Hospital laboratories that type blood cells by flow cytometry still stain, lyse and wash specimens by hand. The work is slow, a mix-up costs the patient a second needle, and staff handle open blood. They need an enclosed benchtop pipetting robot that mixes closed blood tubes, draws through their caps, adds antibodies and reagents, washes the cells and returns tubes ready for the cytometer. It must identify tubes and reagents by barcode. Staff must be able to bring and fetch specimens during a run.

It stands in a staffed room at 18 to 28 °C, works all day and is wiped with disinfectant. Diluent, cleaner and waste containers stand beside it. This is a premium instrument: cost counts for less than a lost specimen. The maker is a sheet-metal and machining shop. It can't pay for large moulding tools at this volume, and its few assemblers can't spend days reaching into a closed housing.

| Need | Target or limit |
|---|---|
| Yearly volume | 150 |
| Size closed, with screen and handles | 1,650 × 1,050 × 1,250 mm at most |
| Height with the front open | 1,700 mm at most |
| Hand force to open the front | 50 N at most |
| Mass | 210 kg at most |
| Bench top | 1,120 × 762 mm |
| Supply | 100–240 V, IEC 60320 C14, 850 W |
| Touch screen | VESA 75, M4 |
| Specimen tubes, capped | 13 × 75 and 13 × 100 mm |
| Largest single draw | 2.5 mL |
| Antibody vials, 13.5 × 48 mm | 45 at least, at 2–8 °C |
| Dry cartridges, 44 × 18 × 45 mm | 10 at least |
| Reagent bottles, 45 mm across | 6 at least |
| Reaction plate | ANSI SLAS 1-2004 footprint, 44 mm high; shaken with 2.5 mL in a well |
| Cell washing | 500 g at least; 0.4 mL left at most |
| Prepared samples, 12 × 75 mm | 28 tubes at least |

---

**Two rooms in one housing**

Staff will reach in during a run, so the place for hands and the place for moving probes must be separate. Stopping the arm whenever the front opens, or using a light curtain, would halt the run at each delivery. I fence off a loading bay at the front right with a steel hood and clear guards, and leave a notch in the door's pane for it. Opening the door itself stops all motion drives. A guard lock holds it shut until the arm stands still.

**An arm from the rear**

The stations need about 750 × 450 mm of probe travel, and 225 mm of height. A bridge on front and rear rails would put a rail across the door opening. A swinging arm on a rear column would have to reach √(375² + 450²) = 586 mm, with its elbow sweeping over tall modules. I choose a cantilever arm on one rear beam.

I estimate the arm at 7 kg and the head at 3 kg. Their moment about the beam is 70 N × 0.25 m + 30 N × 0.54 m = 34 N·m. Over rails 80 mm apart that is 420 N, or 210 N on each of four size 15 carriages, which is light duty. The beam is a 100 mm square aluminium box with 5 mm sides. With its ends held 995 mm apart, it twists by about 0.04 mm measured at the probe.

Both level axes use toothed belts on pulleys of 14.3 mm pitch radius. Accelerating 10 kg at 5 m/s² takes 50 N, and the X gearhead gives 1.45 N·m / 0.0143 m = 101 N. The head needs 15 N and gets 50 N.

Three probes hang on hollow racks, 14 mm apart, with their hoses inside. Each pinion has a 15 mm pitch radius, so 0.45 N·m gives 30 N. I expect a cap to drag with less than 12 N, which is to be tested. Over the vials only the cooler lid's weight and hinge hold against that drag, with 9 N; if vial caps drag harder, the lid needs a catch. These motors have power-off brakes, because a dropped probe is a needle.

The syringe pumps sweep 30 mm. A 6.52 mm bore gives 1 mL and a 10.3 mm bore gives 2.5 mL. The large one is teed into the first probe's hose.

**Reagents that turn to their reader**

A fixed rack of vials would be smaller, but its cold lid would need a hole for every vial, and nobody could scan the labels inside. A carousel brings each vial past a window and under one of two holes. It holds 43 vials on the lower deck and 10 on a ring 34 mm higher, whose labels clear the outer caps.

One design of belt drive serves four deck carousels, the output carousel and the tube rocker: a NEMA 17 stepper, 4:1 reduction and a 10 mm spindle in two sealed bearings. The loaded vial carousel has an inertia below 0.02 kg·m². Reaching 30 rpm in 0.2 s therefore takes about 0.3 N·m, against 1.2 N·m rated.

The cooler has 17 mm of foam round it, and 20 mm above and below. With 0.22 m² of surface and 23 K across it, about 10 W leaks in. A Peltier unit hangs on the liner, and no metal joins its hot side to the housing.

**Closed tubes**

Tubes stand five to a cassette at 23 mm pitch. Letting the arm carry cassettes would take it from pipetting and need a gripper. Instead, magnets on a truck under a PTFE-coated tray drag them, so the mechanism stays out of most spills. I estimate the pull at 6.5 N; the truck's lead screws give 60 N.

The rocker turns a cassette through 150° to mix the blood, and lays it on its back to be pierced. The needle points at the rocker's axis, so its thrust puts no torque on the drive. A probe later goes down through the slit.

**Washing in a bowl**

A swing-out centrifuge would need a gripper and a wide clear circle. I use two small overflow bowls on motors of their own. At 8,000 rpm the 8 mm lip radius gives (838 rad/s)² × 0.008 m = 5,600 m/s², or 570 g. The ring of liquid kept is 53 mm² × 6.3 mm, about 0.33 mL. The rest spills into a gutter.

The plate shaker runs on a 1.5 mm throw at 1,000 rpm. That tilts the liquid by 59°, so it climbs 9 mm up the wall of an 11 mm well. With 2.5 mL in, 14 mm stays free.

**A door that rises**

A top-hinged door 880 mm high would swing through the place where the operator stands. Mine slides up 575 mm. Its 76 N hang on four constant-force springs of 19 N. If one breaks, 19 N is left over. Two spring leaves click into slotted strips; each takes about 13 N to bend, and I expect the pair to hold 25 N. That is only 1.3 times the load, above someone's hands. Before release the door needs a pawl that carries its whole 76 N until freed by hand; closing it then takes a second hand. Where it sits and how a hand reaches it are still to be worked out: the arm's cover passes 21 mm behind the strips.

**Wet side, dry side**

A bulkhead, sealed to the deck, parts the pumps' wet ends and most hoses from supplies and boards, with a 12 mm sill under its cable gaps. Two energy chains carry power, bus and the three probe hoses, which share a sleeve so that a leak runs to the wet side. Carrying off 850 W with 15 K of rise needs 170 m³/h; two fans of that rating leave half for back pressure.

**Making 150 a year**

Large injection tools are out, so the covers are hot-formed ABS, 3.5 mm thick, with draft and wide radii. Panels are cut by laser and bent. Frame and beams are sawn extrusions and steel tube, motor and hinge brackets are milled aluminium, and carousels are milled acetal. Only the small cassette, with its thin sleeves and hook, earns an injection mould.

The deck is a 10 mm plate on a steel tube base. Most deck modules are built on the bench, and all are screwed down from above while the frame is open. Beam, arm, crown, door and covers follow. In service, a panel in the rear wall opens the electronics. Once the vial carousel, its hub, the valve cover, the leads and the drain hose are off, three screws free the whole cooler.

**Check against the brief**

- Closed size: 1,483 × 948 × 1,118 mm, with the screen tilted furthest back. Met.
- Front open: 1,523 mm. Met.
- Opening force: I expect 40 N at most without the pawl. To be tested with it.
- Mass: 187 kg. Met.
- Bench: the feet cover 1,000 × 710 mm. Met.
- Supply: inlet and voltage met; 850 W to be tested. The nameplates add up to more than 1,000 W if everything runs at once, and the drives' share is more than their own 480 W supply gives, so the controller must stagger the drives: each may start only when that supply has the watts left for it. This control isn't in the model yet.
- Screen: VESA 75 tilt mount. Met.
- Tubes: both lengths fit. In the 100 mm tube the probe's sleeve meets the cap with the tip still 11 mm above the floor, which leaves about 0.9 mL. That is the price of a short, stiff probe; the buyer must still say whether so much may stay behind. If not, the probe must reach further out of its sleeve.
- Draw: 2.5 mL, on the first probe only. Met.
- Vials: 53, met; 2–8 °C to be tested.
- Cartridges 12, bottles 8, prepared tubes 32. Met.
- Plate: footprint met; spilling to be tested.
- Washing: 570 g and 0.33 mL by calculation. Met; cell recovery to be tested.
- Barcodes: fixed readers face the blood tubes, vials, bottles, cartridges, plate and output carousel. Reliable reading is to be tested.
- Containers beside it: two fluid ports, a waste port and a drain port on the right. Met.
- Room and care: not shown yet. Alcohol can craze the ABS covers and clear panes, so the buyer must name the disinfectants, and samples must be tried under stress. Wear from all-day work must be worked out, and so must the air inside the housing: the cooler's 23 K counts on it being no warmer than a 28 °C room.
- Volume: no process here needs more than 150 a year. Cost is not costed.
- Loading during a run: not safely met yet. Blood tubes can come and go, but one opening is left. It lies 220 mm behind the pane, where cassettes enter the rocker. The rocker's edge pushes there with 1.2 N·m / 0.064 m = 19 N, or 25 N at peak, and a probe comes down into the tube. Before release a weakly driven shutter must close this opening whenever rocker, piercer or probes can move, and the risk must be assessed with it in place. Only 9 mm part the last cassettes from the rocker's swing, so each lane must give up its rear place to the shutter; its fit under the hood and round the tubes' barcode reader is still to be checked. The arm will pause briefly as each cassette passes. The model doesn't have this shutter or the door's pawl yet, and its lanes still have their rear places.

Other trade-offs: pulling out the sample drawer stops the arm, though washing and transport run on; before release the buyer must say whether the arm may pause while prepared tubes are fetched. The beam stops the cooler's lid at 70°, so changing the whole carousel means lifting the lid off its pins. The buffer bottle must be raised and moved sideways before it comes out.

design.py (build123d, millimetres) builds the pieces and their assembly, and ends with product, the parts list, where each made piece names the folder of its shop programs. Its other words: bodies: what moves as one, the first standing still; joins: how the copies of a body hold; joints: a tree, each at 0 in the pose drawn; stops: copies that meet at the end of a range; loops: pins that close a linkage; couples: gears, screws, belts and cables; cables: drawn only; order: each copy with the way it comes from, and how far; show: about six seconds of the product at work; along: threaded on before the wire is fixed; yearly: how many are made in a year; spec: the ratings, loads, sizes and flows of such a product; drives: what moves each axis; tools: tool points with their payload. Part 1 of 7:

FILE: design.py
"""Enclosed sample preparation robot for flow cytometry: a three-probe gantry over a deck of reagent, wash and specimen modules."""

import math
from contextlib import contextmanager
from functools import cache

from build123d import *


UP, DOWN, LEFT, RIGHT, FRONT, REAR = (0, 0, 1), (0, 0, -1), (-1, 0, 0), (1, 0, 0), (0, -1, 0), (0, 1, 0)
SIDES = (-1, 1)
PITCH = {2: 0.4, 2.5: 0.45, 3: 0.5, 4: 0.7, 5: 0.8, 6: 1, 8: 1.25, 10: 1.5}  # ISO 261 coarse threads
CLEAR = {2: 2.4, 2.5: 2.9, 3: 3.4, 4: 4.5, 5: 5.5, 6: 6.6, 8: 9, 10: 11}  # ISO 273 medium clearance holes
DRILL_POINT = 0.3  # height of a 118 degree point, in diameters
LEAD_IN = 0.3


# ---------------------------------------------------------------- features that many pieces share


def facing(point, way):
    """The place at point whose z axis looks along way."""
    return Location(Plane(point, z_dir=way))


def set_out(origin, x, z):
    return Location(Plane(origin, x_dir=x, z_dir=z))


def lathe(profile):
    """A solid of revolution about z through the points (r, z)."""
    return Solid.revolve(Face(Wire.make_polygon([(r, 0, z) for r, z in profile])), 360, Axis.Z)


def bore(points, way, d, depth, pitch=0, blind=False, sink=0, reamed=False):
    """Holes at points on a face that looks along way; with a pitch they are tapped. A blind thread has its tap drill's hole and point under it."""
    profile = [(0, 0), *([(sink / 2, 0), (d / 2, (d - sink) / 2)] if sink else [(d / 2, 0)]), (d / 2, -depth)]
    if blind and pitch:
        d, depth = d - pitch, depth + 3 * pitch
        profile += [(d / 2, profile[-1][1]), (d / 2, -depth)]
    tool = lathe([*profile, (0, -depth - blind * DRILL_POINT * d)])
    add([tool.moved(facing(p, way)) for p in points], mode=Mode.SUBTRACT)


def drill(d, points, way, depth, blind=False):
    bore(points, way, d, depth, blind=blind)


def clear(m, points, way, depth, sunk=False):
    """Clearance holes for screws of size m; sunk ones take an ISO 10642 head."""
    bore(points, way, CLEAR[m], depth, sink=round(2.24 * m, 2) * sunk)


def tap(m, points, way, depth, blind=False, pitch=None):
    bore(points, way, m, depth, pitch or PITCH[m], blind)


def ream(d, points, way, depth, blind=False):
    """Reamed holes, each with its lead-in."""
    bore(points, way, d, depth, blind=blind, sink=round(d + 2 * LEAD_IN, 1), reamed=True)


def slots(points, way, along, width, travel, depth):
    """Milled slots on a face that looks along way; each reaches travel to both sides of its point."""
    add([Solid.extrude(set_out(p, along, way) * slot(-travel, travel, 0, width), Vector(way) * -depth) for p in points], mode=Mode.SUBTRACT)


def on_z(z, points):
    return [(x, y, z) for x, y in points]


def on_y(y, points):
    return [(x, y, z) for x, z in points]


def on_x(x, points):
    return [(x, y, z) for y, z in points]


def grid(us, vs):
    return [(u, v) for u in us for v in vs]


def both(a, about=0):
    return (about - a, about + a)


def row(first, pitch, count):
    return [first + k * pitch for k in range(count)]


def ring(radius, count, start=0):
    return [(radius * math.cos(a), radius * math.sin(a)) for a in (math.radians(start + 360 * k / count) for k in range(count))]


def outline(*corners):
    """A flat face through the corners (u, v) or (u, v, radius)."""
    face = Face(Wire.make_polygon([(*c[:2], 0) for c in corners]))
    face = face if face.normal_at().Z > 0 else -face
    for c in corners:
        if len(c) > 2 and c[2]:
            face = face.fillet_2d(c[2], [min(face.vertices(), key=lambda v: math.dist((v.X, v.Y), c[:2]))])
    return face if face.normal_at().Z > 0 else -face


def oblong(u0, u1, v0, v1, r=0):
    return outline((u0, v0, r), (u1, v0, r), (u1, v1, r), (u0, v1, r))


def disc(d, u=0, v=0):
    return Face(Wire.make_circle(d / 2, Plane((u, v, 0))))


def slot(u0, u1, v, width):
    return Face(Wire([Edge.make_line((u0, v - width / 2), (u1, v - width / 2)), Edge.make_three_point_arc((u1, v - width / 2), (u1 + width / 2, v), (u1, v + width / 2)),
                      Edge.make_line((u1, v + width / 2), (u0, v + width / 2)), Edge.make_three_point_arc((u0, v + width / 2), (u0 - width / 2, v), (u0, v - width / 2))]))


def prism(faces, axis, start, end, mode=Mode.ADD):
    """Extrudes flat faces along an axis: they lie in x, y for "Z", in x, z for "Y" and in y, z for "X"."""
    plane, way = {"X": (Plane.YZ, RIGHT), "Y": (Plane.XZ, REAR), "Z": (Plane.XY, UP)}[axis]
    faces = faces if isinstance(faces, list) else [faces]
    add([Solid.extrude(Pos(Vector(way) * start) * (plane * f), Vector(way) * (end - start)) for f in faces], mode=mode)


def pocket(faces, axis, start, end):
    prism(faces, axis, start, end, Mode.SUBTRACT)


def block(x0, x1, y0, y1, z0, z1, r=0, mode=Mode.ADD):
    prism(oblong(x0, x1, y0, y1, r), "Z", z0, z1, mode)


def folded(t, *path, r=None):
    """The section of a sheet t thick, bent along path; the metal lies to the left of it, and r is the inside radius."""
    r, points = r or t, [Vector(*p) for p in path]
    normals = [Vector(0, 0, 1).cross((b - a).normalized()) for a, b in zip(points, points[1:])]
    near, far = [path[0]], [tuple(points[0] + normals[0] * t)[:2]]
    for p, a, b in zip(points[1:], normals, normals[1:]):
        outside = a.cross(b).Z > 0
        near.append((p.X, p.Y, r + t * outside))
        far.append((*tuple(p + (a + b) * (t / (1 + a.dot(b))))[:2], r + t * (not outside)))
    return outline(*near, path[-1], tuple(points[-1] + normals[-1] * t)[:2], *far[::-1])


# ---------------------------------------------------------------- enclosure: sizes

WIDTH, DEPTH = 1120, 810
FACE_Y = -DEPTH / 2
SHOULDER_Z, SHOULDER_R = 948, 70  # door and side covers curve back over this radius
CURVE_Y, CURVE_Z = FACE_Y + SHOULDER_R, SHOULDER_Z - SHOULDER_R
SKIN = 3.5  # wall of the formed covers
BLEND, DOOR_BLEND = 8, 14  # wide enough to form evenly
DRAFT = math.tan(math.radians(3))

COVER_X, COVER_Z = 482, 30  # a side cover's rim and lower edge
COVER_DEPTH = WIDTH / 2 - COVER_X
WAIST_Z = 335  # above it the corner facet widens and the insert narrows
FACET_LOW, FACET_HIGH = (60, -376), (43, -354)  # where the facet leaves the front wall (x) and meets the side (y)
FACET_R, COVER_REAR_R = 20, 15
RECESS = 11.5
INSERT_REAR, INSERT_FRONT, INSERT_TOP_FRONT, INSERT_TOP, INSERT_R = 304, -313, -282, 803, 55
INSERT_T, PANE_T = 1.5, 3
SIDE_WINDOW = [(275, WAIST_Z, 4), (275, 777, 40), (-256, 777, 40), (-283, WAIST_Z, 4)]
INSERT_SCREWS = [*grid(both(153), [791]), *grid([292], (74, 288, 506, 724)), (-300, 74), (-300, 288), (-289, 506), (-274, 724)]
DRAWER_Y, DRAWER_W, DRAWER_Z, DRAWER_TOP, DRAWER_LAP = -164, 220, 37, 306, 3
HATCH = (*both(DRAWER_W / 2 - DRAWER_LAP, DRAWER_Y), 74, DRAWER_TOP - DRAWER_LAP)  # the drawer's way through the left side
HATCH_SCREWS = [*grid((-28, -283), (42, 165, 288)), *grid((-65, -153, -241), [316])]
BAND_Z, BAND_H, BAND_T, BAND_TAPE = 61, 21, 0.5, 0.04
BUTTON, BUTTON_D = (-345, 199), 22  # y, z on the right cover
LEAD_OUT, LEAD_OUT_D = (-349, 300), 25  # the screen's cables leave here through a split grommet, and their plugs pass the hole
PORT_Y, PORT_Z, PORT_D = 329, row(182, 28, 4), 10
PORT_HOSES = {"Drain port": 4.8, "Waste port": 4, "Fluid port": 3.2}  # from below: condensate, waste, and diluent and cleaner alike
PORT_PANEL = (316, 380, 165, 283)
MOUNT_X, MOUNT_Z = (489, 537), (262, 364)  # the screen's bracket passes the right cover here

CROWN_X, CROWN_FRONT, CROWN_REAR, CROWN_Z, CROWN_TOP = 523, -325, 378, 900, 1109.5
CROWN_T, CROWN_R, CROWN_SEAM = 1.5, 6, 470
CROWN_WINDOW_Z, CROWN_WINDOW_R, CROWN_WINDOW_X, CROWN_WINDOW_Y = (925, 1035), 22, 400, 275
LIGHT_Z, LIGHT_H, LIGHT_SIDE = 1083, 8, (-277, 354)
ROOF_T = 6

DOOR_X, DOOR_Z, DOOR_TRAVEL = 476, 68, 575
WINDOW_X, WINDOW_Z, WINDOW_R = 412, (210, 742), 12
FRAME_RECESS_X, FRAME_RECESS_Z, FRAME_RECESS = 441, (192, 778), 12
GRIP_X, GRIP_Z, GRIP_H, GRIP_DEPTH = 323, 128, 28, 16
DOOR_PANE_T = GRIP_DEPTH - FRAME_RECESS
DOOR_SCREWS_X, DOOR_SCREW_Z = row(-309, 206, 4), 761
BAY_X, BAY_TOP = 66, 415  # the pane's notch, through which cassettes are loaded


# ---------------------------------------------------------------- enclosure: formed covers


def cover_plan(facet, inset, rear):
    """A side cover seen from above: front wall, corner facet and side, inset from the outside."""
    x, y = facet
    face = outline((-30, FACE_Y - 30 * DRAFT), (x, FACE_Y + x * DRAFT, FACET_R), (COVER_DEPTH, y, FACET_R), (COVER_DEPTH, rear + inset), (-30, rear + inset))
    return Face(face.outer_wire().offset_2d(-inset, Kind.INTERSECTION)) if inset else face


def insert_outline(grow, bottom):
    return outline((INSERT_REAR + grow, bottom), (INSERT_REAR + grow, INSERT_TOP + grow, INSERT_R + grow), (INSERT_TOP_FRONT - grow, INSERT_TOP + grow, INSERT_R + grow),
                   (INSERT_FRONT - grow, WAIST_Z, 300 + grow), (INSERT_FRONT - grow, bottom))


@cache
def cover_form(inset):
    """The solid that a side cover encloses, inset from its outside; it runs on past the rim and the lower edge."""
    rear = DEPTH / 2 + 10
    low, high = cover_plan(FACET_LOW, inset, rear), cover_plan(FACET_HIGH, inset, rear)
    nose = Pos(0, 0, CURVE_Z) * cover_plan(FACET_HIGH, inset, CURVE_Y).split(Plane.XZ.offset(-CURVE_Y))
    bend = Axis((0, CURVE_Y, CURVE_Z), LEFT)
    with BuildPart() as form:
        loft([Pos(0, 0, -10) * low, Pos(0, 0, WAIST_Z) * low, Pos(0, 0, CURVE_Z) * high], ruled=True)
        revolve(nose, bend, 90)
        extrude(nose.rotate(bend, 90), rear - CURVE_Y, REAR)
        split(bisect_by=Plane((0, DEPTH / 2 - inset, 0), z_dir=(DRAFT, 1, 0)), keep=Keep.BOTTOM)
        back = form.faces().sort_by(Axis.Y)[-1]
        fillet([e for e in back.edges() if e.center().X > -20 and e.center().Z > 0], COVER_REAR_R - inset)
        floor = COVER_DEPTH - RECESS - inset
        loft([Plane.YZ.offset(floor) * insert_outline(1.5 + inset * 0.62, -20), Plane.YZ.offset(floor + RECESS + 2) * insert_outline(8.5 + inset * 0.62, -20)], mode=Mode.SUBTRACT)
        for x, r in ((COVER_DEPTH - inset, BLEND - inset), (floor, 1 + inset)):
            fillet([e for e in form.edges().filter_by_position(Axis.X, x - 0.01, x + 0.01) if abs(e.center().Y) < 330 and 0 < e.center().Z < INSERT_TOP + 20 and e.bounding_box().size.X < 0.01], r)
    return form.part


def side_opening(grow, side=-1):
    """The window in a side, grown all round; behind the right insert the opening runs on down to the deck."""
    corners = [(y + math.copysign(grow, y), z + (grow if z > WAIST_Z else -grow), r + grow) for y, z, r in SIDE_WINDOW]
    return outline(*(corners if side < 0 else [(corners[0][0], 90, 20), *corners[1:3], corners[3][:2], (corners[3][0], 90, 20)]))


def side_cover(side):
    with BuildPart() as cover:
        add(cover_form(0))
        add(cover_form(SKIN), mode=Mode.SUBTRACT)
        prism(oblong(-DEPTH, DEPTH, COVER_Z, 2 * SHOULDER_Z), "X", 0, WIDTH, Mode.INTERSECT)
        pocket(oblong(CROWN_FRONT - 2, DEPTH, CROWN_Z - 14, 2 * SHOULDER_Z), "X", 0, CROWN_X + 2 - COVER_X)  # the crown rises here
        pocket(side_opening(3, side), "X", 0, COVER_DEPTH)
        if side < 0:
            pocket(oblong(*HATCH, 8), "X", 0, COVER_DEPTH)
            mirror(about=Plane.YZ, mode=Mode.REPLACE)
        else:
            pocket(oblong(-DEPTH, CURVE_Y, MOUNT_Z[0] - 1, MOUNT_Z[1] + 1), "X", 0, MOUNT_X[1] + 1 - COVER_X)
            drill(BUTTON_D + 0.2, on_x(COVER_DEPTH, [BUTTON]), RIGHT, SKIN)
            drill(LEAD_OUT_D, on_x(COVER_DEPTH, [LEAD_OUT]), RIGHT, SKIN)
            drill(PORT_D + 0.2, on_x(COVER_DEPTH, grid([PORT_Y], PORT_Z)), RIGHT, SKIN)
        clear(4, on_x(side * (COVER_DEPTH - RECESS), INSERT_SCREWS + HATCH_SCREWS * (side < 0)), (side, 0, 0), SKIN)
    return cover.part


def make_left_cover():
    return side_cover(-1)


def make_right_cover():
    return side_cover(1)


@cache
def door_form(inset):
    """The solid that the door's skin encloses, inset from its outside; the door's face lies on y = 0."""
    back, lean = SHOULDER_R + 20, math.radians(4)
    top = (SHOULDER_R - inset) * math.cos(lean), SHOULDER_R - (SHOULDER_R - inset) * math.sin(lean)
    with BuildPart() as form:
        with BuildSketch(Plane.YZ):
            with BuildLine():
                Polyline((top[1], CURVE_Z + top[0]), (back, CURVE_Z + top[0] + (back - top[1]) * math.tan(lean)), (back, DOOR_Z + inset - back * DRAFT), (inset, DOOR_Z + inset), (inset, CURVE_Z))
                RadiusArc((inset, CURVE_Z), (top[1], CURVE_Z + top[0]), SHOULDER_R - inset)
            make_face()
        extrude(amount=WIDTH, both=True)
        prism(outline(*[(s * (DOOR_X - inset + (y - SHOULDER_R) * DRAFT), y) for s, y in ((-1, -5), (1, -5), (1, back), (-1, back))]), "Z", 0, 2 * SHOULDER_Z, Mode.INTERSECT)
        fillet([e for e in form.edges() if e.center().Y < back - 1 and (abs(e.center().X) > 1 or e.center().Z < DOOR_Z + 10)], DOOR_BLEND - inset)
        g = inset * 0.57
        loft([Plane.XZ.offset(-y) * oblong(-FRAME_RECESS_X - k, FRAME_RECESS_X + k, FRAME_RECESS_Z[0] - k, FRAME_RECESS_Z[1] + k, 14 + k)
              for y, k in ((FRAME_RECESS + inset, g), (inset - 1, g + 7))], mode=Mode.SUBTRACT)
        loft([Plane.XZ.offset(-y) * slot(-GRIP_X, GRIP_X, GRIP_Z, GRIP_H + 2 * k) for y, k in ((GRIP_DEPTH + inset, g), (inset - 1, g + 8))], mode=Mode.SUBTRACT)
        for y, r in ((0, DOOR_BLEND - inset), (FRAME_RECESS, 3 + inset), (GRIP_DEPTH, 3 + inset)):
            fillet([e for e in form.edges().filter_by_position(Axis.Y, y + inset - 0.01, y + inset + 0.01)
                    if abs(e.center().X) < DOOR_X - 20 and DOOR_Z + 20 < e.center().Z < CURVE_Z - 20 and e.bounding_box().size.Y < 0.01], r)
    return form.part


def make_door_skin():
    with BuildPart() as skin:
        add(door_form(0))
        add(door_form(SKIN), mode=Mode.SUBTRACT)
        pocket(oblong(-WIDTH, WIDTH, 0, 2 * SHOULDER_Z), "Y", SHOULDER_R, DEPTH)
        pocket(oblong(-WIDTH, WIDTH, 0, CURVE_Z), "Y", GRIP_DEPTH + SKIN, DEPTH)  # below the curve the rim is short, to pass the guides and the deck
        pocket(oblong(-WINDOW_X, WINDOW_X, *WINDOW_Z, WINDOW_R), "Y", 0, SHOULDER_R)
        clear(4, on_y(FRAME_RECESS, grid(DOOR_SCREWS_X, [DOOR_SCREW_Z])), FRONT, SKIN, sunk=True)
        clear(4, on_y(GRIP_DEPTH, grid(DOOR_SCREWS_X, [GRIP_Z])), FRONT, SKIN, sunk=True)
    return skin.part


# ---------------------------------------------------------------- frame

DECK_Z, DECK_T, DECK_FRONT = 70, 10, -372
POST, POST_X, POST_Y, POST_TOP, POST_WALL = 40, 521, (-345, 365), 888, 6
FRAME_X, FRAME_REAR = POST_X + POST / 2, POST_Y[1] + POST / 2
TUBE, TUBE_WALL, TUBE_R, BASE_Z = 40, 5, 7.5, 20
SIDE_BEAM_SCREWS, CROSS_BEAM_Y, CROSS_BEAM_SCREWS = (-290, -20, 120), (-320, 75, 350), (-440, 0, 440)
FEET_X = both(480)  # under the front and rear cross beams
FEET = grid(FEET_X, CROSS_BEAM_Y[::2])
PLINTH_X, PLINTH_Z, PLINTH_T, PLINTH_SCREWS = 477, 6, 2, grid((-390, -130, 130, 390), [-358])
DOOR_PAD = (84, 18, 6)
SIDE_FRAME_T, SIDE_FRAME_Z, PANEL_Z = 4, (150, 480, 820), (130, 370, 610, 850)
MOUNT_BOLTS, MOUNT_BORE_D, MOUNT_BORE_DEEP = (298, 328), 11, 34  # flat counterbores for M6, DIN 974
SIDE_BAR, CROWN_POST_X, CROWN_POST_Y = (481, FRAME_X, -360, FRAME_REAR), 498, (-298, 315)
CROWN_FOOT_SCREWS = grid([532], (-200, 220))
BAR_W, BAR_H, BAR_INSET = 20, 30, 14
BAR_TOP = CROWN_TOP - CROWN_T
BAR_Z, BAR_Y, BAR_X = BAR_TOP - BAR_H, (CROWN_FRONT + BAR_INSET + BAR_W / 2, CROWN_REAR - BAR_INSET - BAR_W / 2), CROWN_POST_X - BAR_W / 2
BAR_BOLT_Z, BAR_BOLT_OUT, LIGHT_BOARD_Z = BAR_Z + 20, 4, LIGHT_Z + 3
ROOF_SCREWS_X, ROOF_SCREWS_Y = (-400, -140, 140, 400), (-220, 25, 270)
ROOF_SCREWS = grid(ROOF_SCREWS_X, BAR_Y) + grid(both(CROWN_POST_X), ROOF_SCREWS_Y)
LIGHT_BOARD, LIGHT_HOLES, LIGHT_Y, BOARD_T = (600, 14), (-270, -90, 90, 270), sum(LIGHT_SIDE) / 2, 1.6
TOWER_X, TOWER_Y, TOWER_W, TOWER_D, TOWER_TOP, TOWER_CAP_T = 497.5, 245, 55, 190, 482, 8
TOWER_BOLTS = grid(both(TOWER_W / 2 - 8), both(TOWER_D / 2 - 8))
BULKHEAD_Y, BULKHEAD_T, BULKHEAD_SCREWS = 292, 3, grid([318], (110, 280, 450))
CABLE_GAPS, CABLE_GAP_Z, TUBE_GAP = (-335, -45, 75, 235), (82, 118), (170, 232)  # the sill under the gaps keeps a spill out of the electronics
SEAL_W, SEAL_T = 9, 3
REAR_T, INLET, FANS, FAN_HOLES = 1.5, (-400, 110), [(60, 250), (190, 200)], 105  # two fans carry 850 W away with 15 K of rise
FAN_SCREWS = grid(both(FAN_HOLES / 2), both(FAN_HOLES / 2))
FAN_BOLTS = [(x + u, z + v) for x, z in FANS for u, v in FAN_SCREWS]
EARTH, BULKHEAD_EARTH, DECK_EARTH = (-340, INLET[1]), (-280, INLET[1]), (-255, 318)  # the coat is masked under each stud
SOCKETS, SOCKET_D, SOCKET_L = {"Cart socket": (410, 120), "Network socket": (410, 160)}, BUTTON_D, 30  # for the cart's level sensors and the laboratory's network
SERVICE_X, SERVICE_Z, SERVICE_LAP = 470, (68, 482), 12  # the service panel comes off between the side covers
SERVICE_SCREWS = grid(row(-400, 200, 5), (SERVICE_Z[0] + SERVICE_LAP / 2, SERVICE_Z[1] - SERVICE_LAP / 2)) + grid(both(SERVICE_X - SERVICE_LAP / 2), [sum(SERVICE_Z) / 2])

RAIL = dict(w=15, h=15, top=28, gap=4.3, width=34, length=61.4, along=26, across=26, thread=4, deep=5, pitch=60, sink=5.3)  # profile rail, size 15
LOW_RAIL = dict(RAIL, top=24, deep=7.5)  # the same with low carriages
MINI = dict(w=12, h=8, top=13, gap=3, width=27, length=34.7, along=15, across=20, thread=3, deep=3.5, pitch=25, sink=4.5)  # miniature rail, size 12
BUFFER_D, BUFFER_H, BUFFER_ASIDE = 12, 15, 12
DOOR_RAIL_L, DOOR_RAIL_Z, DOOR_CARRIAGES = 800, 476, (116, 266)
DOOR_FRAME_Y, DOOR_FRAME_T = GRIP_DEPTH + SKIN, 4
DOOR_LEG_X = POST_X - POST / 2 - RAIL["top"]
LADDER_X, LADDER_Y, LADDER_T, RUNG_PITCH, RUNG_GAP, RUNG_Z = 464.5, POST_Y[0] + POST / 2, 2, DOOR_TRAVEL / 38, 11, 224
CATCH_X, CATCH_Y, CATCH_Z = (438, DOOR_LEG_X - DOOR_FRAME_T), (-360, -329), (162, 200)
CATCH_SCREWS, LEAF_SCREWS, LEAF_T, LEAF_W = grid([-350], (168, 182)), (186, 196), 0.8, 8
LEAF_NOSE, LEAF_TIP, LEAF_RAMPS = (8.3, RUNG_Z + RUNG_PITCH - 1.9), 2.5, (60, 36)  # steep below, to hold; shallow above, to lift
BALANCERS_X, BALANCER_W, BALANCER_Z, BALANCER_SCREWS = (437.5, 452), 14, CATCH_Z[1] + DOOR_TRAVEL + 0.3, (15, 55)  # two a side, each with a quarter of the door's 76 N
ROPES = grid([x + 5 for x in BALANCERS_X], [CATCH_Y[0] + 8])
SHOULDER = (5, 10, 4, 8)  # the door's right leg floats on shoulder screws: diameter, length, thread and its length
SWITCHES, SWITCH_HOLES, ACTUATOR_Z, DOOR_REST_X = grid(both(410), [-362]), 24, 98, 479.5
SWITCH_SCREWS = [(x + u, y) for x, y in SWITCHES for u in both(SWITCH_HOLES / 2)]
ACTUATOR_SCREWS = [(x, ACTUATOR_Z) for x, _ in SWITCH_SCREWS]
LOCK_AT, LOCK, LOCK_HOLES, BLADE, BLADE_Z = (-200, -358), (56, 24, 50), 46, (14, 3), (100, 140)  # the guard lock holds the door down until the arm stands still
LOCK_SCREWS, BLADE_SCREWS = grid(both(LOCK_HOLES / 2, LOCK_AT[0]), [LOCK_AT[1]]), grid(both(SWITCH_HOLES / 2, LOCK_AT[0]), [BLADE_Z[1]])
DOOR_GUARD_X, DOOR_GUARD_SCREWS = 435, grid([427], row(230, 85, 3))
DRAWER_SWITCH, LEAK_SENSOR = (-36, -158), (335, 270)
DRAWER_SWITCH_SCREWS, LEAK_SCREWS = grid([DRAWER_SWITCH[0]], both(SWITCH_HOLES / 2, DRAWER_SWITCH[1])), grid(both(SWITCH_HOLES / 2, LEAK_SENSOR[0]), [LEAK_SENSOR[1]])


def rail_holes(length, size):
    count = int((length / 2 - 6) // size["pitch"])
    return [k * size["pitch"] for k in range(-count, count + 1)]


def rail_screws(length, size):
    """The rails are lightly loaded: every second hole has its screw."""
    return rail_holes(length, size)[::2]


def carriage_holes(size, u=0, v=0):
    return grid(both(size["along"] / 2, u), both(size["across"] / 2, v))


def tube_section():
    return oblong(*both(TUBE / 2), 0, TUBE, TUBE_R) - oblong(*both(TUBE / 2 - TUBE_WALL), TUBE_WALL, TUBE - TUBE_WALL, TUBE_R - TUBE_WALL)


def plain_tube(d, wall, length):
    with BuildPart() as tube:
        prism(disc(d) - disc(d - 2 * wall), "Z", 0, length)
    return tube.part


BEAM_SPACER = (16, 2.5, TUBE - 2 * TUBE_WALL)


def make_beam_spacer():
    """Inside a cross beam, so that a foot's nut clamps through solid steel."""
    return plain_tube(*BEAM_SPACER)


def make_side_beam():
    with BuildPart() as beam:
        prism(tube_section(), "Y", POST_Y[0] - POST / 2, FRAME_REAR)
        drill(18, on_z(0, grid([0], POST_Y)), DOWN, TUBE_WALL)  # the post's bolt goes in here
        clear(10, on_z(TUBE, grid([0], POST_Y)), UP, TUBE_WALL)
        tap(5, on_z(TUBE, grid([0], SIDE_BEAM_SCREWS)), UP, TUBE_WALL)
        drill(6, on_x(-TUBE / 2, [(y, z - BASE_Z) for y, z in HATCH_SCREWS if z < DECK_Z]), LEFT, TUBE_WALL)  # room for the tips of the insert's screws
    return beam.part


def make_cross_beam():
    with BuildPart() as beam:
        prism(tube_section(), "X", *both(POST_X - TUBE / 2 - 1))
        tap(5, on_z(TUBE, grid(CROSS_BEAM_SCREWS, [0])), UP, TUBE_WALL)
        clear(10, on_z(TUBE, grid(FEET_X, [0])), UP, TUBE)
    return beam.part


def make_deck():
    with BuildPart() as deck:
        block(*both(FRAME_X), DECK_FRONT, FRAME_REAR, -DECK_T, 0, 3)
        clear(10, on_z(0, grid(both(POST_X), POST_Y)), UP, DECK_T)
        clear(5, on_z(0, grid(both(POST_X), SIDE_BEAM_SCREWS) + grid(CROSS_BEAM_SCREWS, CROSS_BEAM_Y)), UP, DECK_T, sunk=True)
        clear(6, on_z(-DECK_T, [(s * TOWER_X + x, TOWER_Y + y) for s in SIDES for x, y in TOWER_BOLTS]), DOWN, DECK_T, sunk=True)
        clear(4, on_z(0, [DECK_EARTH]), UP, DECK_T)
        tap(10, on_z(0, FEET), UP, DECK_T)
        tap(8, on_z(0, PILLAR_FEET), UP, DECK_T, pitch=PILLAR_PITCH)
        tap(4, on_z(0, PLINTH_SCREWS + SLIDE_FEET + grid(both(DOOR_REST_X), POST_Y[:1]) + SWITCH_SCREWS + LATCH_SCREWS + DRAWER_SWITCH_SCREWS + LEAK_SCREWS + LOCK_SCREWS), UP, DECK_T)
        tap(3, on_z(0, TRUCK_FEET), UP, DECK_T)
    return deck.part


def make_plinth():
    """The dark fascia under the door; its face lies on y = 0."""
    t, top = PLINTH_T, DECK_Z - DECK_T
    with BuildPart() as plinth:
        prism(folded(t, (60, top), (0, top), (0, PLINTH_Z), (16, PLINTH_Z)), "X", *both(PLINTH_X - 2 * t - 1))
        prism(folded(t, (-PLINTH_X, 34), (-PLINTH_X, 0), (PLINTH_X, 0), (PLINTH_X, 34)), "Z", PLINTH_Z + 2 * t + 1, top - 2 * t - 1)
        clear(4, on_z(top, [(x, y - FACE_Y) for x, y in PLINTH_SCREWS]), UP, t)
    return plinth.part


def make_door_pad():
    """On the plinth's top, under the middle of the door."""
    return strip(*DOOR_PAD)


def post_section():
    inner = POST / 2 - POST_WALL
    voids = [outline((8, -6, 1), (inner, 2 - inner, 1), (inner, inner - 2, 1), (8, 6, 1)).rotate(Axis.Z, a) for a in (0, 90, 180, 270)]
    return (oblong(*both(POST / 2), *both(POST / 2), 2) - voids).face()


def make_post():
    """One post for all four corners: the rail's side is -x, the side frame's +x."""
    with BuildPart() as post:
        prism(post_section(), "Z", 0, POST_TOP - DECK_Z)
        tap(10, [(0, 0, 0)], DOWN, 30, blind=True)
        tap(8, [(0, 0, POST_TOP - DECK_Z)], UP, 18, blind=True)
        tap(4, [(-POST / 2, 0, DOOR_RAIL_Z + u - DECK_Z) for u in rail_screws(DOOR_RAIL_L, RAIL)], LEFT, POST_WALL)
        tap(5, [(POST / 2, 0, z - DECK_Z) for z in SIDE_FRAME_Z], RIGHT, POST_WALL)
        for s in SIDES:
            tap(4, [(0, s * POST / 2, z - DECK_Z) for z in PANEL_Z], (0, s, 0), POST_WALL)
        tap(6, [(0, -POST / 2, z - DECK_Z) for z in MOUNT_BOLTS], FRONT, POST_WALL)
    return post.part


def make_crown_post():
    with BuildPart() as post:
        prism(post_section(), "Z", 0, BAR_Z - CROWN_Z)
        tap(8, [(0, 0, 0)], DOWN, 18, blind=True)
        tap(6, [(0, 0, BAR_Z - CROWN_Z)], UP, 18, blind=True)
    return post.part


def side_bar(side):
    """Ties a front post to a rear post and carries the crown."""
    t = CROWN_Z - POST_TOP
    with BuildPart() as bar:
        block(*sorted(side * (x - POST_X) for x in SIDE_BAR[:2]), *SIDE_BAR[2:], 0, t)
        clear(8, on_z(t, grid([0], POST_Y)), UP, t, sunk=True)
        clear(8, on_z(t, grid([side * (CROWN_POST_X - POST_X)], CROWN_POST_Y)), UP, t)
        tap(4, on_z(t, [(side * (x - POST_X), y) for x, y in CROWN_FOOT_SCREWS]), UP, t)
    return bar.part


def make_left_bar():
    return side_bar(-1)


def make_right_bar():
    return side_bar(1)


CROWN_BOLTS_Y = (BAR_Y[0] - BAR_BOLT_OUT, BAR_Y[1] + BAR_BOLT_OUT)


def make_crown_side_bar():
    with BuildPart() as bar:
        block(*both(BAR_W / 2), BAR_Y[0] - BAR_W / 2, BAR_Y[1] + BAR_W / 2, 0, BAR_H)
        clear(6, on_z(BAR_H, grid([0], CROWN_POST_Y)), UP, BAR_H, sunk=True)
        clear(5, on_x(BAR_W / 2, grid(CROWN_BOLTS_Y, [BAR_BOLT_Z - BAR_Z])), RIGHT, BAR_W)
        tap(4, on_z(BAR_H, grid([0], ROOF_SCREWS_Y)), UP, 11, blind=True)
        tap(3, on_x(BAR_W / 2, [(LIGHT_Y + u, LIGHT_BOARD_Z - BAR_Z) for u in LIGHT_HOLES]), RIGHT, BAR_W)
    return bar.part


def make_crown_long_bar():
    with BuildPart() as bar:
        block(*both(BAR_X), *both(BAR_W / 2), 0, BAR_H)
        for s in SIDES:
            tap(5, [(s * BAR_X, -BAR_BOLT_OUT, BAR_BOLT_Z - BAR_Z)], (s, 0, 0), 14, blind=True)
        clear(5, [(0, -BAR_W / 2, BAR_BOLT_Z - BAR_Z)], FRONT, BAR_W)
        tap(4, on_z(BAR_H, grid(ROOF_SCREWS_X, [0])), UP, 11, blind=True)
        tap(3, on_y(-BAR_W / 2, grid(LIGHT_HOLES, [LIGHT_BOARD_Z - BAR_Z])), FRONT, 8, blind=True)
    return bar.part


def make_crossbar():
    half = (BAR_Y[1] - BAR_Y[0] - BAR_W) / 2
    with BuildPart() as bar:
        block(*both(BAR_W / 2), *both(half), 0, BAR_H)
        for s in SIDES:
            tap(5, [(0, s * half, BAR_BOLT_Z - BAR_Z)], (0, s, 0), 14, blind=True)
    return bar.part


def tower_section():
    a, b, wall, boss = TOWER_W / 2, TOWER_D / 2, 4, 16
    quarter = [(a - wall, b - boss, 2), (a - boss, b - boss, 4), (a - boss, b - wall, 2)]
    room = [(sx * x, sy * y, r) for sx, sy in ((1, 1), (-1, 1), (-1, -1), (1, -1)) for x, y, r in quarter[::sx * sy]]
    return (oblong(-a, a, -b, b, 2) - outline(*room)).face()


def make_tower():
    with BuildPart() as tower:
        prism(tower_section(), "Z", 0, TOWER_TOP - DECK_Z)
        tap(6, on_z(0, TOWER_BOLTS), DOWN, 16, blind=True)
        tap(6, on_z(TOWER_TOP - DECK_Z, TOWER_BOLTS), UP, 16, blind=True)
        for s in SIDES:
            tap(4, on_x(s * TOWER_W / 2, [(y - TOWER_Y, z - DECK_Z) for y, z in BULKHEAD_SCREWS]), (s, 0, 0), 4)
    return tower.part


def make_tower_cap():
    with BuildPart() as cap:
        block(*both(TOWER_W / 2), *both(TOWER_D / 2), 0, TOWER_CAP_T, 2)
        clear(6, on_z(TOWER_CAP_T, TOWER_BOLTS), UP, TOWER_CAP_T, sunk=True)
        tap(6, on_z(TOWER_CAP_T, [(0, X_BEAM_Y + v - TOWER_Y) for v in X_BEAM_BOLTS]), UP, TOWER_CAP_T)
    return cap.part


def side_frame(side):
    """The hidden plate that carries a side cover and its insert."""
    with BuildPart() as frame:
        prism(oblong(-355, FRAME_REAR, 34, 860, 6), "X", 0, SIDE_FRAME_T)
        pocket(side_opening(4, side), "X", 0, SIDE_FRAME_T)
        if side < 0:
            pocket([oblong(*HATCH, 8), oblong(-10, 275, 90, 305, 20)], "X", 0, SIDE_FRAME_T)
        else:
            pocket(slot(PORT_Z[0], PORT_Z[-1], -PORT_Y, 24).rotate(Axis.Z, 90), "X", 0, SIDE_FRAME_T)
        clear(5, on_x(SIDE_FRAME_T, grid(POST_Y, SIDE_FRAME_Z)), RIGHT, SIDE_FRAME_T)
        tap(4, on_x(SIDE_FRAME_T, INSERT_SCREWS + HATCH_SCREWS * (side < 0)), RIGHT, SIDE_FRAME_T)
    return frame.part


def make_left_frame():
    return side_frame(-1)


def make_right_frame():
    return side_frame(1)


def make_bulkhead():
    """The wall between the wet chamber and the electronics; pumps, valves and hoses all stand before it. Its front lies on y = 0."""
    t, x, low, high = BULKHEAD_T, TOWER_X - TOWER_W / 2, DECK_Z + 2, X_BEAM_Z - 2
    with BuildPart() as wall:
        prism(folded(t, (-x, 43), (-x, 0), (x, 0), (x, 43)), "Z", low, high)
        pocket([oblong(*both(30, u), *CABLE_GAP_Z, 6) for u in CABLE_GAPS] + [oblong(*TUBE_GAP, high - 22, high + 10, 6)], "Y", 0, t)
        pocket(oblong(PUMP_X[0] - 24, PUMP_X[3] + 24, PUMP_Z - 126, PUMP_Z + 34, 3), "Y", 0, t)
        for s in SIDES:
            clear(4, on_x(s * x, [(y - BULKHEAD_Y, z) for y, z in BULKHEAD_SCREWS]), (s, 0, 0), t)
        clear(4, on_y(0, [*BAY_SCREWS, *FLUID_PUMP_SCREWS, BULKHEAD_EARTH]), FRONT, t)
        tap(3, on_y(0, SYRINGE_PANEL_SCREWS + VALVE_SCREWS + VALVE_COVER_SCREWS + WASTE_SCREWS + SOURCE_SCREWS), FRONT, t)
        tap(3, on_y(t, BOARD_POSTS), REAR, t)
    return wall.part


def make_rear_panel():
    t = REAR_T
    with BuildPart() as panel:
        prism(oblong(*both(POST_X + 14), DECK_Z - 8, CROWN_Z - 2 * t, 3), "Y", 0, t)
        prism(folded(t, (18, CROWN_Z), (0, CROWN_Z), (0, CROWN_Z - 10)), "X", *both(COVER_X - 4))
        pocket(oblong(*both(SERVICE_X - SERVICE_LAP), SERVICE_Z[0] + SERVICE_LAP, SERVICE_Z[1] - SERVICE_LAP, 6), "Y", 0, t)
        clear(4, on_y(t, grid(both(POST_X), PANEL_Z)), REAR, t)
        tap(3, on_y(t, SERVICE_SCREWS), REAR, t)
    return panel.part


def make_service_panel():
    """The way to fuses, supplies and boards; it carries the inlet, the sockets and the fans."""
    t = REAR_T
    with BuildPart() as panel:
        prism(oblong(*both(SERVICE_X), *SERVICE_Z, 3), "Y", 0, t)
        pocket(oblong(*both(24, INLET[0]), *both(14, INLET[1]), 2), "Y", 0, t)
        pocket([slot(*both(math.sqrt(56**2 - v**2) - 4, x), z + v, 6) for x, z in FANS for v in row(-50, 10, 11)], "Y", 0, t)
        pocket([slot(*both(40, u), z, 6) for u in (-380, -270) for z in row(340, 12, 10)], "Y", 0, t)
        pocket([disc(SOCKET_D + 0.5, *p) for p in SOCKETS.values()], "Y", 0, t)
        clear(4, on_y(t, FAN_BOLTS + [EARTH]), REAR, t)
        clear(3, on_y(t, grid([INLET[0]], both(20, INLET[1])) + SERVICE_SCREWS), REAR, t)
    return panel.part


# ---------------------------------------------------------------- crown, inserts and door


def crown_window(half):
    return outline((-half, CROWN_WINDOW_Z[0], 4), (half, CROWN_WINDOW_Z[0], 4), (half, CROWN_WINDOW_Z[1], CROWN_WINDOW_R), (-half, CROWN_WINDOW_Z[1], CROWN_WINDOW_R))


def make_crown_front():
    """Front and rear alike; the face lies on y = 0."""
    t = CROWN_T
    with BuildPart() as panel:
        prism(folded(t, (BAR_INSET + BAR_W, CROWN_TOP), (0, CROWN_TOP), (0, CROWN_Z), (15, CROWN_Z)), "X", *both(CROWN_SEAM - 0.5))
        pocket([crown_window(CROWN_WINDOW_X), oblong(*both(CROWN_WINDOW_X), *both(LIGHT_H / 2, LIGHT_Z), 1)], "Y", 0, t)
        clear(4, on_z(CROWN_TOP, grid(ROOF_SCREWS_X, [BAR_INSET + BAR_W / 2])), UP, t)
    return panel.part


def crown_side(side):
    """Wraps round both corners; the face lies on x = 0."""
    t, back = CROWN_T, CROWN_SEAM - CROWN_X
    with BuildPart() as panel:
        prism(folded(t, (back, CROWN_FRONT), (0, CROWN_FRONT), (0, CROWN_REAR), (back, CROWN_REAR), r=CROWN_R - t), "Z", CROWN_Z + 2 * t, CROWN_TOP - 2 * t)
        prism(folded(t, (0, CROWN_Z + 20), (0, CROWN_TOP), (BAR_X - CROWN_X, CROWN_TOP)), "Y", BAR_Y[0] + 2, BAR_Y[1] - 2)
        prism(folded(t, (-t, CROWN_Z + 30), (-t, CROWN_Z), (FRAME_X - CROWN_X - 1, CROWN_Z)), "Y", *both(CROWN_WINDOW_Y))
        pocket([crown_window(CROWN_WINDOW_Y), oblong(*LIGHT_SIDE, *both(LIGHT_H / 2, LIGHT_Z), 1)], "X", -t, 0)
        if side < 0:
            mirror(about=Plane.YZ, mode=Mode.REPLACE)
        clear(4, on_z(CROWN_TOP, grid([side * (CROWN_POST_X - CROWN_X)], ROOF_SCREWS_Y)), UP, t)
        clear(4, on_z(CROWN_Z + t, [(side * (x - CROWN_X), y) for x, y in CROWN_FOOT_SCREWS]), UP, t)
    return panel.part


def make_crown_left():
    return crown_side(-1)


def make_crown_right():
    return crown_side(1)


def strip(length, height, t, r=2):
    with BuildPart() as piece:
        block(*both(length / 2), *both(height / 2), 0, t, r)
    return piece.part


def make_crown_front_pane():
    return strip(2 * CROWN_WINDOW_X + 24, CROWN_WINDOW_Z[1] - CROWN_WINDOW_Z[0] + 24, PANE_T)


def make_crown_side_pane():
    return strip(2 * CROWN_WINDOW_Y + 10, CROWN_WINDOW_Z[1] - CROWN_WINDOW_Z[0] + 24, PANE_T)


def make_front_diffuser():
    return strip(2 * CROWN_WINDOW_X + 16, LIGHT_H + 12, 2)


def make_side_diffuser():
    return strip(LIGHT_SIDE[1] - LIGHT_SIDE[0] + 16, LIGHT_H + 12, 2)


def make_light_board():
    with BuildPart() as board:
        block(*both(LIGHT_BOARD[0] / 2), *both(LIGHT_BOARD[1] / 2), 0, BOARD_T)
        drill(3.2, on_z(BOARD_T, grid(LIGHT_HOLES, [0])), UP, BOARD_T)
    return board.part


def make_roof():
    with BuildPart() as roof:
        block(*both(CROWN_X - 3), CROWN_FRONT + 3, CROWN_REAR - 3, 0, ROOF_T, 8)
        drill(6, on_z(ROOF_T, ROOF_SCREWS), UP, ROOF_T)  # wide, for the acrylic to grow in
    return roof.part


def insert_sheet(side, t, window):
    with BuildPart() as sheet:
        prism(insert_outline(0, COVER_Z), "X", 0, t)
        if window:
            pocket(side_opening(0), "X", 0, t)
        if side < 0:
            pocket(oblong(*HATCH, 8), "X", 0, t)
        drill(CLEAR[4] if window else 5.5, on_x(t, INSERT_SCREWS + HATCH_SCREWS * (side < 0)), RIGHT, t)
    return sheet.part


def make_left_insert():
    return insert_sheet(-1, INSERT_T, True)


def make_right_insert():
    return insert_sheet(1, INSERT_T, True)


def make_left_pane():
    return insert_sheet(-1, PANE_T, False)


def make_right_pane():
    return insert_sheet(1, PANE_T, False)


def make_front_band():
    """Brushed strip round a cover's front corner, bent a little tighter than the cover so that its flats lie on; the left one is turned over."""
    x, y = FACET_LOW
    with BuildPart() as band:
        prism(folded(BAND_T, (COVER_DEPTH, INSERT_FRONT - 12), (COVER_DEPTH, y), (x, FACE_Y + x * DRAFT), (1, FACE_Y + DRAFT), r=FACET_R - 5), "Z", *both(BAND_H / 2))
    return band.part


def make_rear_band():
    with BuildPart() as band:
        prism(folded(BAND_T, (1, DEPTH / 2 - DRAFT), (COVER_DEPTH, DEPTH / 2 - COVER_DEPTH * DRAFT), (COVER_DEPTH, INSERT_REAR + 16), r=COVER_REAR_R - 2), "Z", *both(BAND_H / 2))
    return band.part


LEFT_BAND, RIGHT_BAND = (DRAWER_Y + DRAWER_W / 2 + 2, 286), (-294, 286)


def make_left_band():
    return strip(LEFT_BAND[1] - LEFT_BAND[0], BAND_H, BAND_T, 1)


def make_right_band():
    return strip(RIGHT_BAND[1] - RIGHT_BAND[0], BAND_H, BAND_T, 1)


def make_port_panel():
    with BuildPart() as panel:
        prism(oblong(*PORT_PANEL, 5), "X", 0, INSERT_T)
        drill(PORT_D + 0.2, on_x(INSERT_T, grid([PORT_Y], PORT_Z)), RIGHT, INSERT_T)
    return panel.part


def make_door_pane():
    x, low, high = WINDOW_X + 22, WINDOW_Z[0] - 14, DOOR_SCREW_Z + 12
    with BuildPart() as pane:
        prism(outline((-x, low, 8), (BAY_X, low, 3), (BAY_X, BAY_TOP, 8), (x, BAY_TOP, 3), (x, high, 8), (-x, high, 8)), "Y", 0, DOOR_PANE_T)
        drill(5.5, on_y(0, grid(DOOR_SCREWS_X, [DOOR_SCREW_Z])), FRONT, DOOR_PANE_T)
    return pane.part


DOOR_BOLTS = [(y, z) for c in DOOR_CARRIAGES for z, y in carriage_holes(RAIL, c, POST_Y[0])]


def make_door_frame():
    """Behind the skin; its two legs reach back to the carriages, and stiffen it up to the top. The front lies on y = 0."""
    t, x, y = DOOR_FRAME_T, DOOR_LEG_X, FACE_Y + DOOR_FRAME_Y
    carriages, legs = [(v - y, z) for v, z in DOOR_BOLTS], LADDER_Y - 1.2 - y
    with BuildPart() as frame:
        prism(folded(t, (-x, legs), (-x, 0), (x, 0), (x, legs)), "Z", DOOR_Z + 22, DOOR_SCREW_Z + 28)
        pocket(oblong(*both(WINDOW_X + 8), WINDOW_Z[0] - 4, WINDOW_Z[1] + 4, WINDOW_R), "Y", 0, t)
        tap(4, on_y(0, grid(DOOR_SCREWS_X, (GRIP_Z, DOOR_SCREW_Z))), FRONT, t)
        tap(3, on_y(0, ACTUATOR_SCREWS + BLADE_SCREWS + DOOR_GUARD_SCREWS), FRONT, t)
        clear(4, on_x(-x, carriages), LEFT, t)
        clear(SHOULDER[0], on_x(x, carriages), RIGHT, t)
        for s in SIDES:
            clear(4, on_x(s * x, [(v - y, z) for v, z in CATCH_SCREWS]), (s, 0, 0), t, sunk=True)
    return frame.part

def make_door_guard():
    """Clear; it shuts the loading opening above and beside the bay guard, and rises with the door to let the bottle out"""
    (upper, lower), right, top = (x + GUARD_T for x in GUARD_X), DOOR_GUARD_X, BAY_TOP + 5
    with BuildPart() as guard:
        prism(outline((lower, WINDOW_Z[0] - 8, 3), (right, WINDOW_Z[0] - 8, 3), (right, top, 3), (upper, top, 3), (upper, GUARD_ROOF, 3), (lower, GUARD_ROOF, 3)), "Y", 0, DOOR_PANE_T)
        drill(4, on_y(0, DOOR_GUARD_SCREWS), FRONT, DOOR_PANE_T)
    return guard.part


def make_ladder():
    """The strip into whose windows the door's detent clicks; it also carries two of the door's springs."""
    inner, outer, shelf = LADDER_X - RUNG_GAP / 2 - 4, POST_X + 14, BALANCERS_X[0] - 9
    with BuildPart() as ladder:
        blank = outline((inner, 110, 2), (outer, 110, 2), (outer, 870, 2), (shelf, 870, 2), (shelf, BALANCER_Z, 2), (inner - 4, BALANCER_Z), (inner, BALANCER_Z - 4))
        window = oblong(*both(RUNG_GAP / 2), *both(RUNG_GAP / 2), 1).outer_wire()
        prism(Face(blank.outer_wire(), [Pos(LADDER_X, z) * window for z in row(RUNG_Z - 2 * RUNG_PITCH, RUNG_PITCH, 42)]), "Y", 0, LADDER_T)
        clear(4, on_y(0, grid([POST_X], PANEL_Z) + grid(BALANCERS_X, [BALANCER_Z + v for v in BALANCER_SCREWS])), FRONT, LADDER_T)
    return ladder.part


def door_catch(side):
    """The block on the door that takes the balancers' ropes and the detent, and ends the door's lift."""
    with BuildPart() as catch:
        block(*sorted(side * (x - CATCH_X[1]) for x in CATCH_X), *CATCH_Y, *CATCH_Z)
        tap(4, on_x(0, CATCH_SCREWS), (side, 0, 0), 10, blind=True)
        tap(3, on_y(CATCH_Y[1], grid([side * (LADDER_X - CATCH_X[1])], LEAF_SCREWS)), REAR, 7, blind=True)
        tap(4, on_z(CATCH_Z[1], [(side * (x - CATCH_X[1]), y) for x, y in ROPES]), UP, 8, blind=True)
    return catch.part


def make_left_catch():
    return door_catch(-1)


def make_right_catch():
    return door_catch(1)


def make_detent_leaf():
    """A rung bends it 3.6 aside, with 13 N. The two leaves hold 25 N, more than a broken balancer leaves over, and the door lifts past them with 40 N at most."""
    (nose, z), (steep, shallow) = LEAF_NOSE, (math.tan(math.radians(a)) for a in LEAF_RAMPS)
    with BuildPart() as leaf:
        prism(folded(LEAF_T, (LEAF_TIP, z + (nose - LEAF_TIP) / shallow), (nose, z), (0, z - nose / steep), (0, LEAF_SCREWS[0] - 5), r=4 * LEAF_T), "X", *both(LEAF_W / 2))
        clear(3, on_y(LEAF_T, grid([0], LEAF_SCREWS)), REAR, LEAF_T)
    return leaf.part


# ---------------------------------------------------------------- screen

SCREEN_AT, SCREEN_TILT, SCREEN = (678, -475, 412), 16, (232, 320, 24)
VESA = 75  # VESA MIS-D 75, M4
TILT_BACK, TILT_BASE_HOLES = 10, 30
TILT_Y = SCREEN_AT[1] + (SCREEN[2] + TILT_BACK) * math.cos(math.radians(SCREEN_TILT))
TILT_Z = SCREEN_AT[2] - (SCREEN[2] + TILT_BACK) * math.sin(math.radians(SCREEN_TILT))
MOUNT_Y, SCREEN_ARM_T, MOUNT_SCREWS, TIE_HOLE = -422, 6, grid((498, 528), (278, 354)), (619, 271)
SCANNER_AT, HOLSTER_SCREWS = (856, -462, 290), grid([826], (352, 372))


def make_screen_block():
    with BuildPart() as mount:
        block(*(x - POST_X for x in MOUNT_X), MOUNT_Y, POST_Y[0] - POST / 2, *MOUNT_Z)
        pocket([disc(MOUNT_BORE_D, 0, z) for z in MOUNT_BOLTS], "Y", MOUNT_Y, MOUNT_Y + MOUNT_BORE_DEEP)
        clear(6, on_y(MOUNT_Y + MOUNT_BORE_DEEP, grid([0], MOUNT_BOLTS)), FRONT, POST_Y[0] - POST / 2 - MOUNT_Y - MOUNT_BORE_DEEP)
        tap(5, on_y(MOUNT_Y, [(x - POST_X, z) for x, z in MOUNT_SCREWS]), FRONT, 14, blind=True)
    return mount.part


def make_screen_arm():
    (x0, x1), (z0, z1), x = MOUNT_X, MOUNT_Z, SCREEN_AT[0]
    with BuildPart() as arm:
        prism(outline((x0, z0, 3), (x + 22, z0, 30), (x + 22, 340, 8), (838, 340, 6), (838, 384, 6), (x + 22, 384, 8), (x + 22, TILT_Z + 22, 6), (x - 22, TILT_Z + 22, 6),
                      (x - 22, 315, 20), (x1, 315, 4), (x1, z1, 3), (x0, z1, 3)), "Y", -SCREEN_ARM_T, 0)
        clear(5, on_y(-SCREEN_ARM_T, MOUNT_SCREWS), FRONT, SCREEN_ARM_T, sunk=True)
        clear(4, on_y(-SCREEN_ARM_T, grid(both(TILT_BASE_HOLES / 2, x), both(TILT_BASE_HOLES / 2, TILT_Z))), FRONT, SCREEN_ARM_T)
        tap(4, on_y(-SCREEN_ARM_T, HOLSTER_SCREWS), FRONT, SCREEN_ARM_T)
        drill(6, on_y(-SCREEN_ARM_T, [TIE_HOLE]), FRONT, SCREEN_ARM_T)  # for the tie round the cables
    return arm.part


def make_holster():
    """The hand scanner stands head down in its tray, at the origin."""
    back, left, right, front, wall = MOUNT_Y - SCREEN_ARM_T - SCANNER_AT[1], -22, 30, -22, 3
    with BuildPart() as holster:
        block(left - wall, right + wall, front - wall, back, -5, 12, wall)
        block(left, right, front, back - 4, 0, 12, mode=Mode.SUBTRACT)
        block(-40, 0, back - 4, back, -5, 94)
        block(left - wall, left, front, back, -5, 70)
        clear(4, on_y(back - 4, [(x - SCANNER_AT[0], z - SCANNER_AT[2]) for x, z in HOLSTER_SCREWS]), FRONT, 4)
    return holster.part


# ---------------------------------------------------------------- gantry

PROBE_X, PROBE_Y, PROBE_TIP = -45, 50, 414
REACH_X, REACH_Y, REACH_Z = (-375, 375), (-255, 195), (-215, 10)
X_BEAM_Y, X_BEAM_Z, X_BEAM_L, X_BEAM, X_BEAM_BOLTS = 285, 490, 1040, 100, both(26)
X_BEAM_TOP, BEAM_LID, BEAM_FLOOR, RIB_H = X_BEAM_Z + X_BEAM, 8, 6, 3  # the top wall is thick, for rails and motor
X_RAIL_L, X_RAIL_Y, X_CARRIAGES, X_PULLEY = 892, both(40), both(40), 478
STOP_BLOCK, STOP_T, STOP_AXIS, STOP_SCREWS = (30, 14, 23), 8, 17, (15, 25)  # low enough for the arm cover to pass
STOP_X, STOP_Y = X_RAIL_L / 2 + BUFFER_H, X_RAIL_Y[0] + (RAIL["w"] + BUFFER_D) / 2
X_LEAD, X_LEAD_D, GLAND, GLAND_PITCH = (250, 38), 6, 16, 1.5  # the servo's cable leaves the beam here
X_HOME, CHAIN_TRAY_SCREWS, CHAIN_Y = (-430, -27), (-440, -200, 30), 364
PULLEY_TEETH, PULLEY_PITCH, BELT_W, BELT_T, BELT_Z = 30, 3, 9, 1.2, 10.3  # HTD 3M
PULLEY_PD = PULLEY_TEETH * PULLEY_PITCH / math.pi
PULLEY_R = PULLEY_PD / 2 - 0.38
SERVO_HOLES, SERVO_SLOT, TAKE_UP = grid(both(24), both(14)), 12, 2.5  # a servo's plate slides this far each way, to tension its belt
SERVO_PLATE, GEARHEAD_PILOT, GEARHEAD_HOLES = (56, 38, 4), 26, ring(17, 4, 45)  # flange of a size 40 planetary gearhead
SENSOR_PITCH, SENSOR_L, SENSOR_NUT = 0.5, 18, 2.5  # home sensors, M5 x 0.5
CLAMP_L, CLAMP_T, JAW_T, CLAMP_SCREWS, CLAMP_BOLTS, CLAMP_SCREW_Z = 36, 7.5, 5, both(5), both(14), 23.5
SADDLE_Z, SADDLE_T, SADDLE_X, SADDLE_Y = X_BEAM_TOP + RAIL["top"], 12, 112, both(59)
Y_BEAM_X, Y_BEAM_ENDS, Y_BEAM_H, Y_BEAM_BOLTS = (-112, -60), (-269, 340), 100, grid((-98, -78), (240, 280, 328))
Y_BEAM_Z = SADDLE_Z + SADDLE_T
Y_BEAM_TOP, Y_BELT_X, Y_PULLEYS = Y_BEAM_Z + Y_BEAM_H, -87, (-250, 305)
Y_RAIL_L, Y_RAIL_Z, Y_CARRIAGE = 512, 690, 35
Y_RAIL_Y = sum(REACH_Y) / 2 + Y_CARRIAGE
ARM_FRONT, ARM_Z, ARM_T, ARM_R, ARM_RELIEFS = -302, (615, 850), 1.5, 33, (3, 10)  # the lower edge is relieved at the left and the right bend
ARM_LEFT_SCREWS, ARM_RIGHT_SCREWS, CHAIN_BRACKET_SCREWS = grid((-220, 10, 240), [690]), (245, 325), grid(both(12), [312])
HEAD_X, HEAD_T, HEAD_Y, HEAD_Z, GUIDE_T = Y_BEAM_X[1] + RAIL["top"], 8, (-30, 72), (646, Y_BEAM_TOP + RAIL["top"]), 12
HEAD_SCREWS, HEAD_DOWELS, DOWEL, Y_CLAMP = (-20, 22), (-10, 12), (3, 16), 52  # the dowels set the racks' distance from their pinions
CHAIN, CHAIN_INSIDE, CHAIN_BEND_R, CHAIN_PITCH, END_LINK = (32, 20), (25, 15), 48, 20, 30  # both energy chains; an end link has two sunk holes for M3
END_HOLES, END_FLOOR, CHAIN_TRAY_T, CHAIN_FLOOR = both(7), (CHAIN[1] - CHAIN_INSIDE[1]) / 2, 2, X_BEAM_TOP + 3
CHAIN_SHELF, X_CHAIN_ENDS, Y_CHAIN_ENDS = CHAIN_FLOOR + 2 * CHAIN_BEND_R, (35, -5), (25, HEAD_Y[1] - END_LINK / 2)  # the middles of the fixed and the moving end link
Y_CHAIN_X, Y_TRAY, Y_TRAY_SCREWS, HOSE_X = 90, (69, 111, -225, 330), grid([88], (260, 310)), 40
SENSOR_BAR_H, Z_SENSOR = 20, 7
PROBE_PITCH, RACK, RACK_Z, RACK_TEETH, MODULE, PINION_TEETH, PINION_W = 14, 8, (604, 995), 200, 0.5, 60, 6
PROBES = row(-PROBE_PITCH, PROBE_PITCH, 3)
TOOTH = math.pi * MODULE
RACK_PITCH_X = RACK / 2 - MODULE
PINION_X, PINION_Z = RACK_PITCH_X + MODULE * PINION_TEETH / 2, row(663, 23 * TOOTH, 3)
FIRST_GAP = PINION_Z[0] - 10 * TOOTH
BRACKET_Y, BRACKET_T, BRACKET_H, BRACKET_FOOT, GEARMOTOR_HOLES = 4.5, 5, 26, 12, ring(8.5, 3, 0)
TIP_BLOCK_Z, TIP_BLOCK_X, TIP_BLOCK_W, RACK_SOCKET = (535, HEAD_Z[0] - GUIDE_T - REACH_Z[1] - 0.2), (-20, 16), 13, 10.6
COLLAR_Z, COLLAR_H = HEAD_Z[1] + GUIDE_T - REACH_Z[0] + 0.2, 8
SLEEVE_L, SLEEVE_D, SLEEVE_SHANK, SLEEVE_SCREW, PROBE_D, PROBE_BORE, PROBE_BEVEL = 27, 7, 12, 3.5, 1.6, 1, 55
PORT_DEEP, PORT_THREAD = 7.6, 6.2  # flat-bottomed M5 port for a flangeless tube nut
RACK_TUBE = (8.5, 2.3, 2)  # side, wall and corner radius, before it is ground
TOWER_COVER = (-14, 46, 30, 1008)  # left, right, half depth, top


def x_beam_section():
    """The front rail lies against the rib; that shoulder and both rails' seats are milled in one set-up."""
    a, h, lip, shoulder = X_BEAM / 2, X_BEAM, 8, X_RAIL_Y[0] - RAIL["w"] / 2
    rib = [(shoulder, h), (shoulder, h + RIB_H), (shoulder - 3.5, h + RIB_H), (shoulder - 3.5, h)]
    face = outline((-a - lip, 0, 1), (a, 0, 1), (a, h, 1), *rib, (-a - lip, h, 1), (-a - lip, h - 8, 1), (-a, h - 8, 2), (-a, 8, 2), (-a - lip, 8, 1))
    return (face - oblong(*both(a - 5), BEAM_FLOOR, h - BEAM_LID, 2)).face()
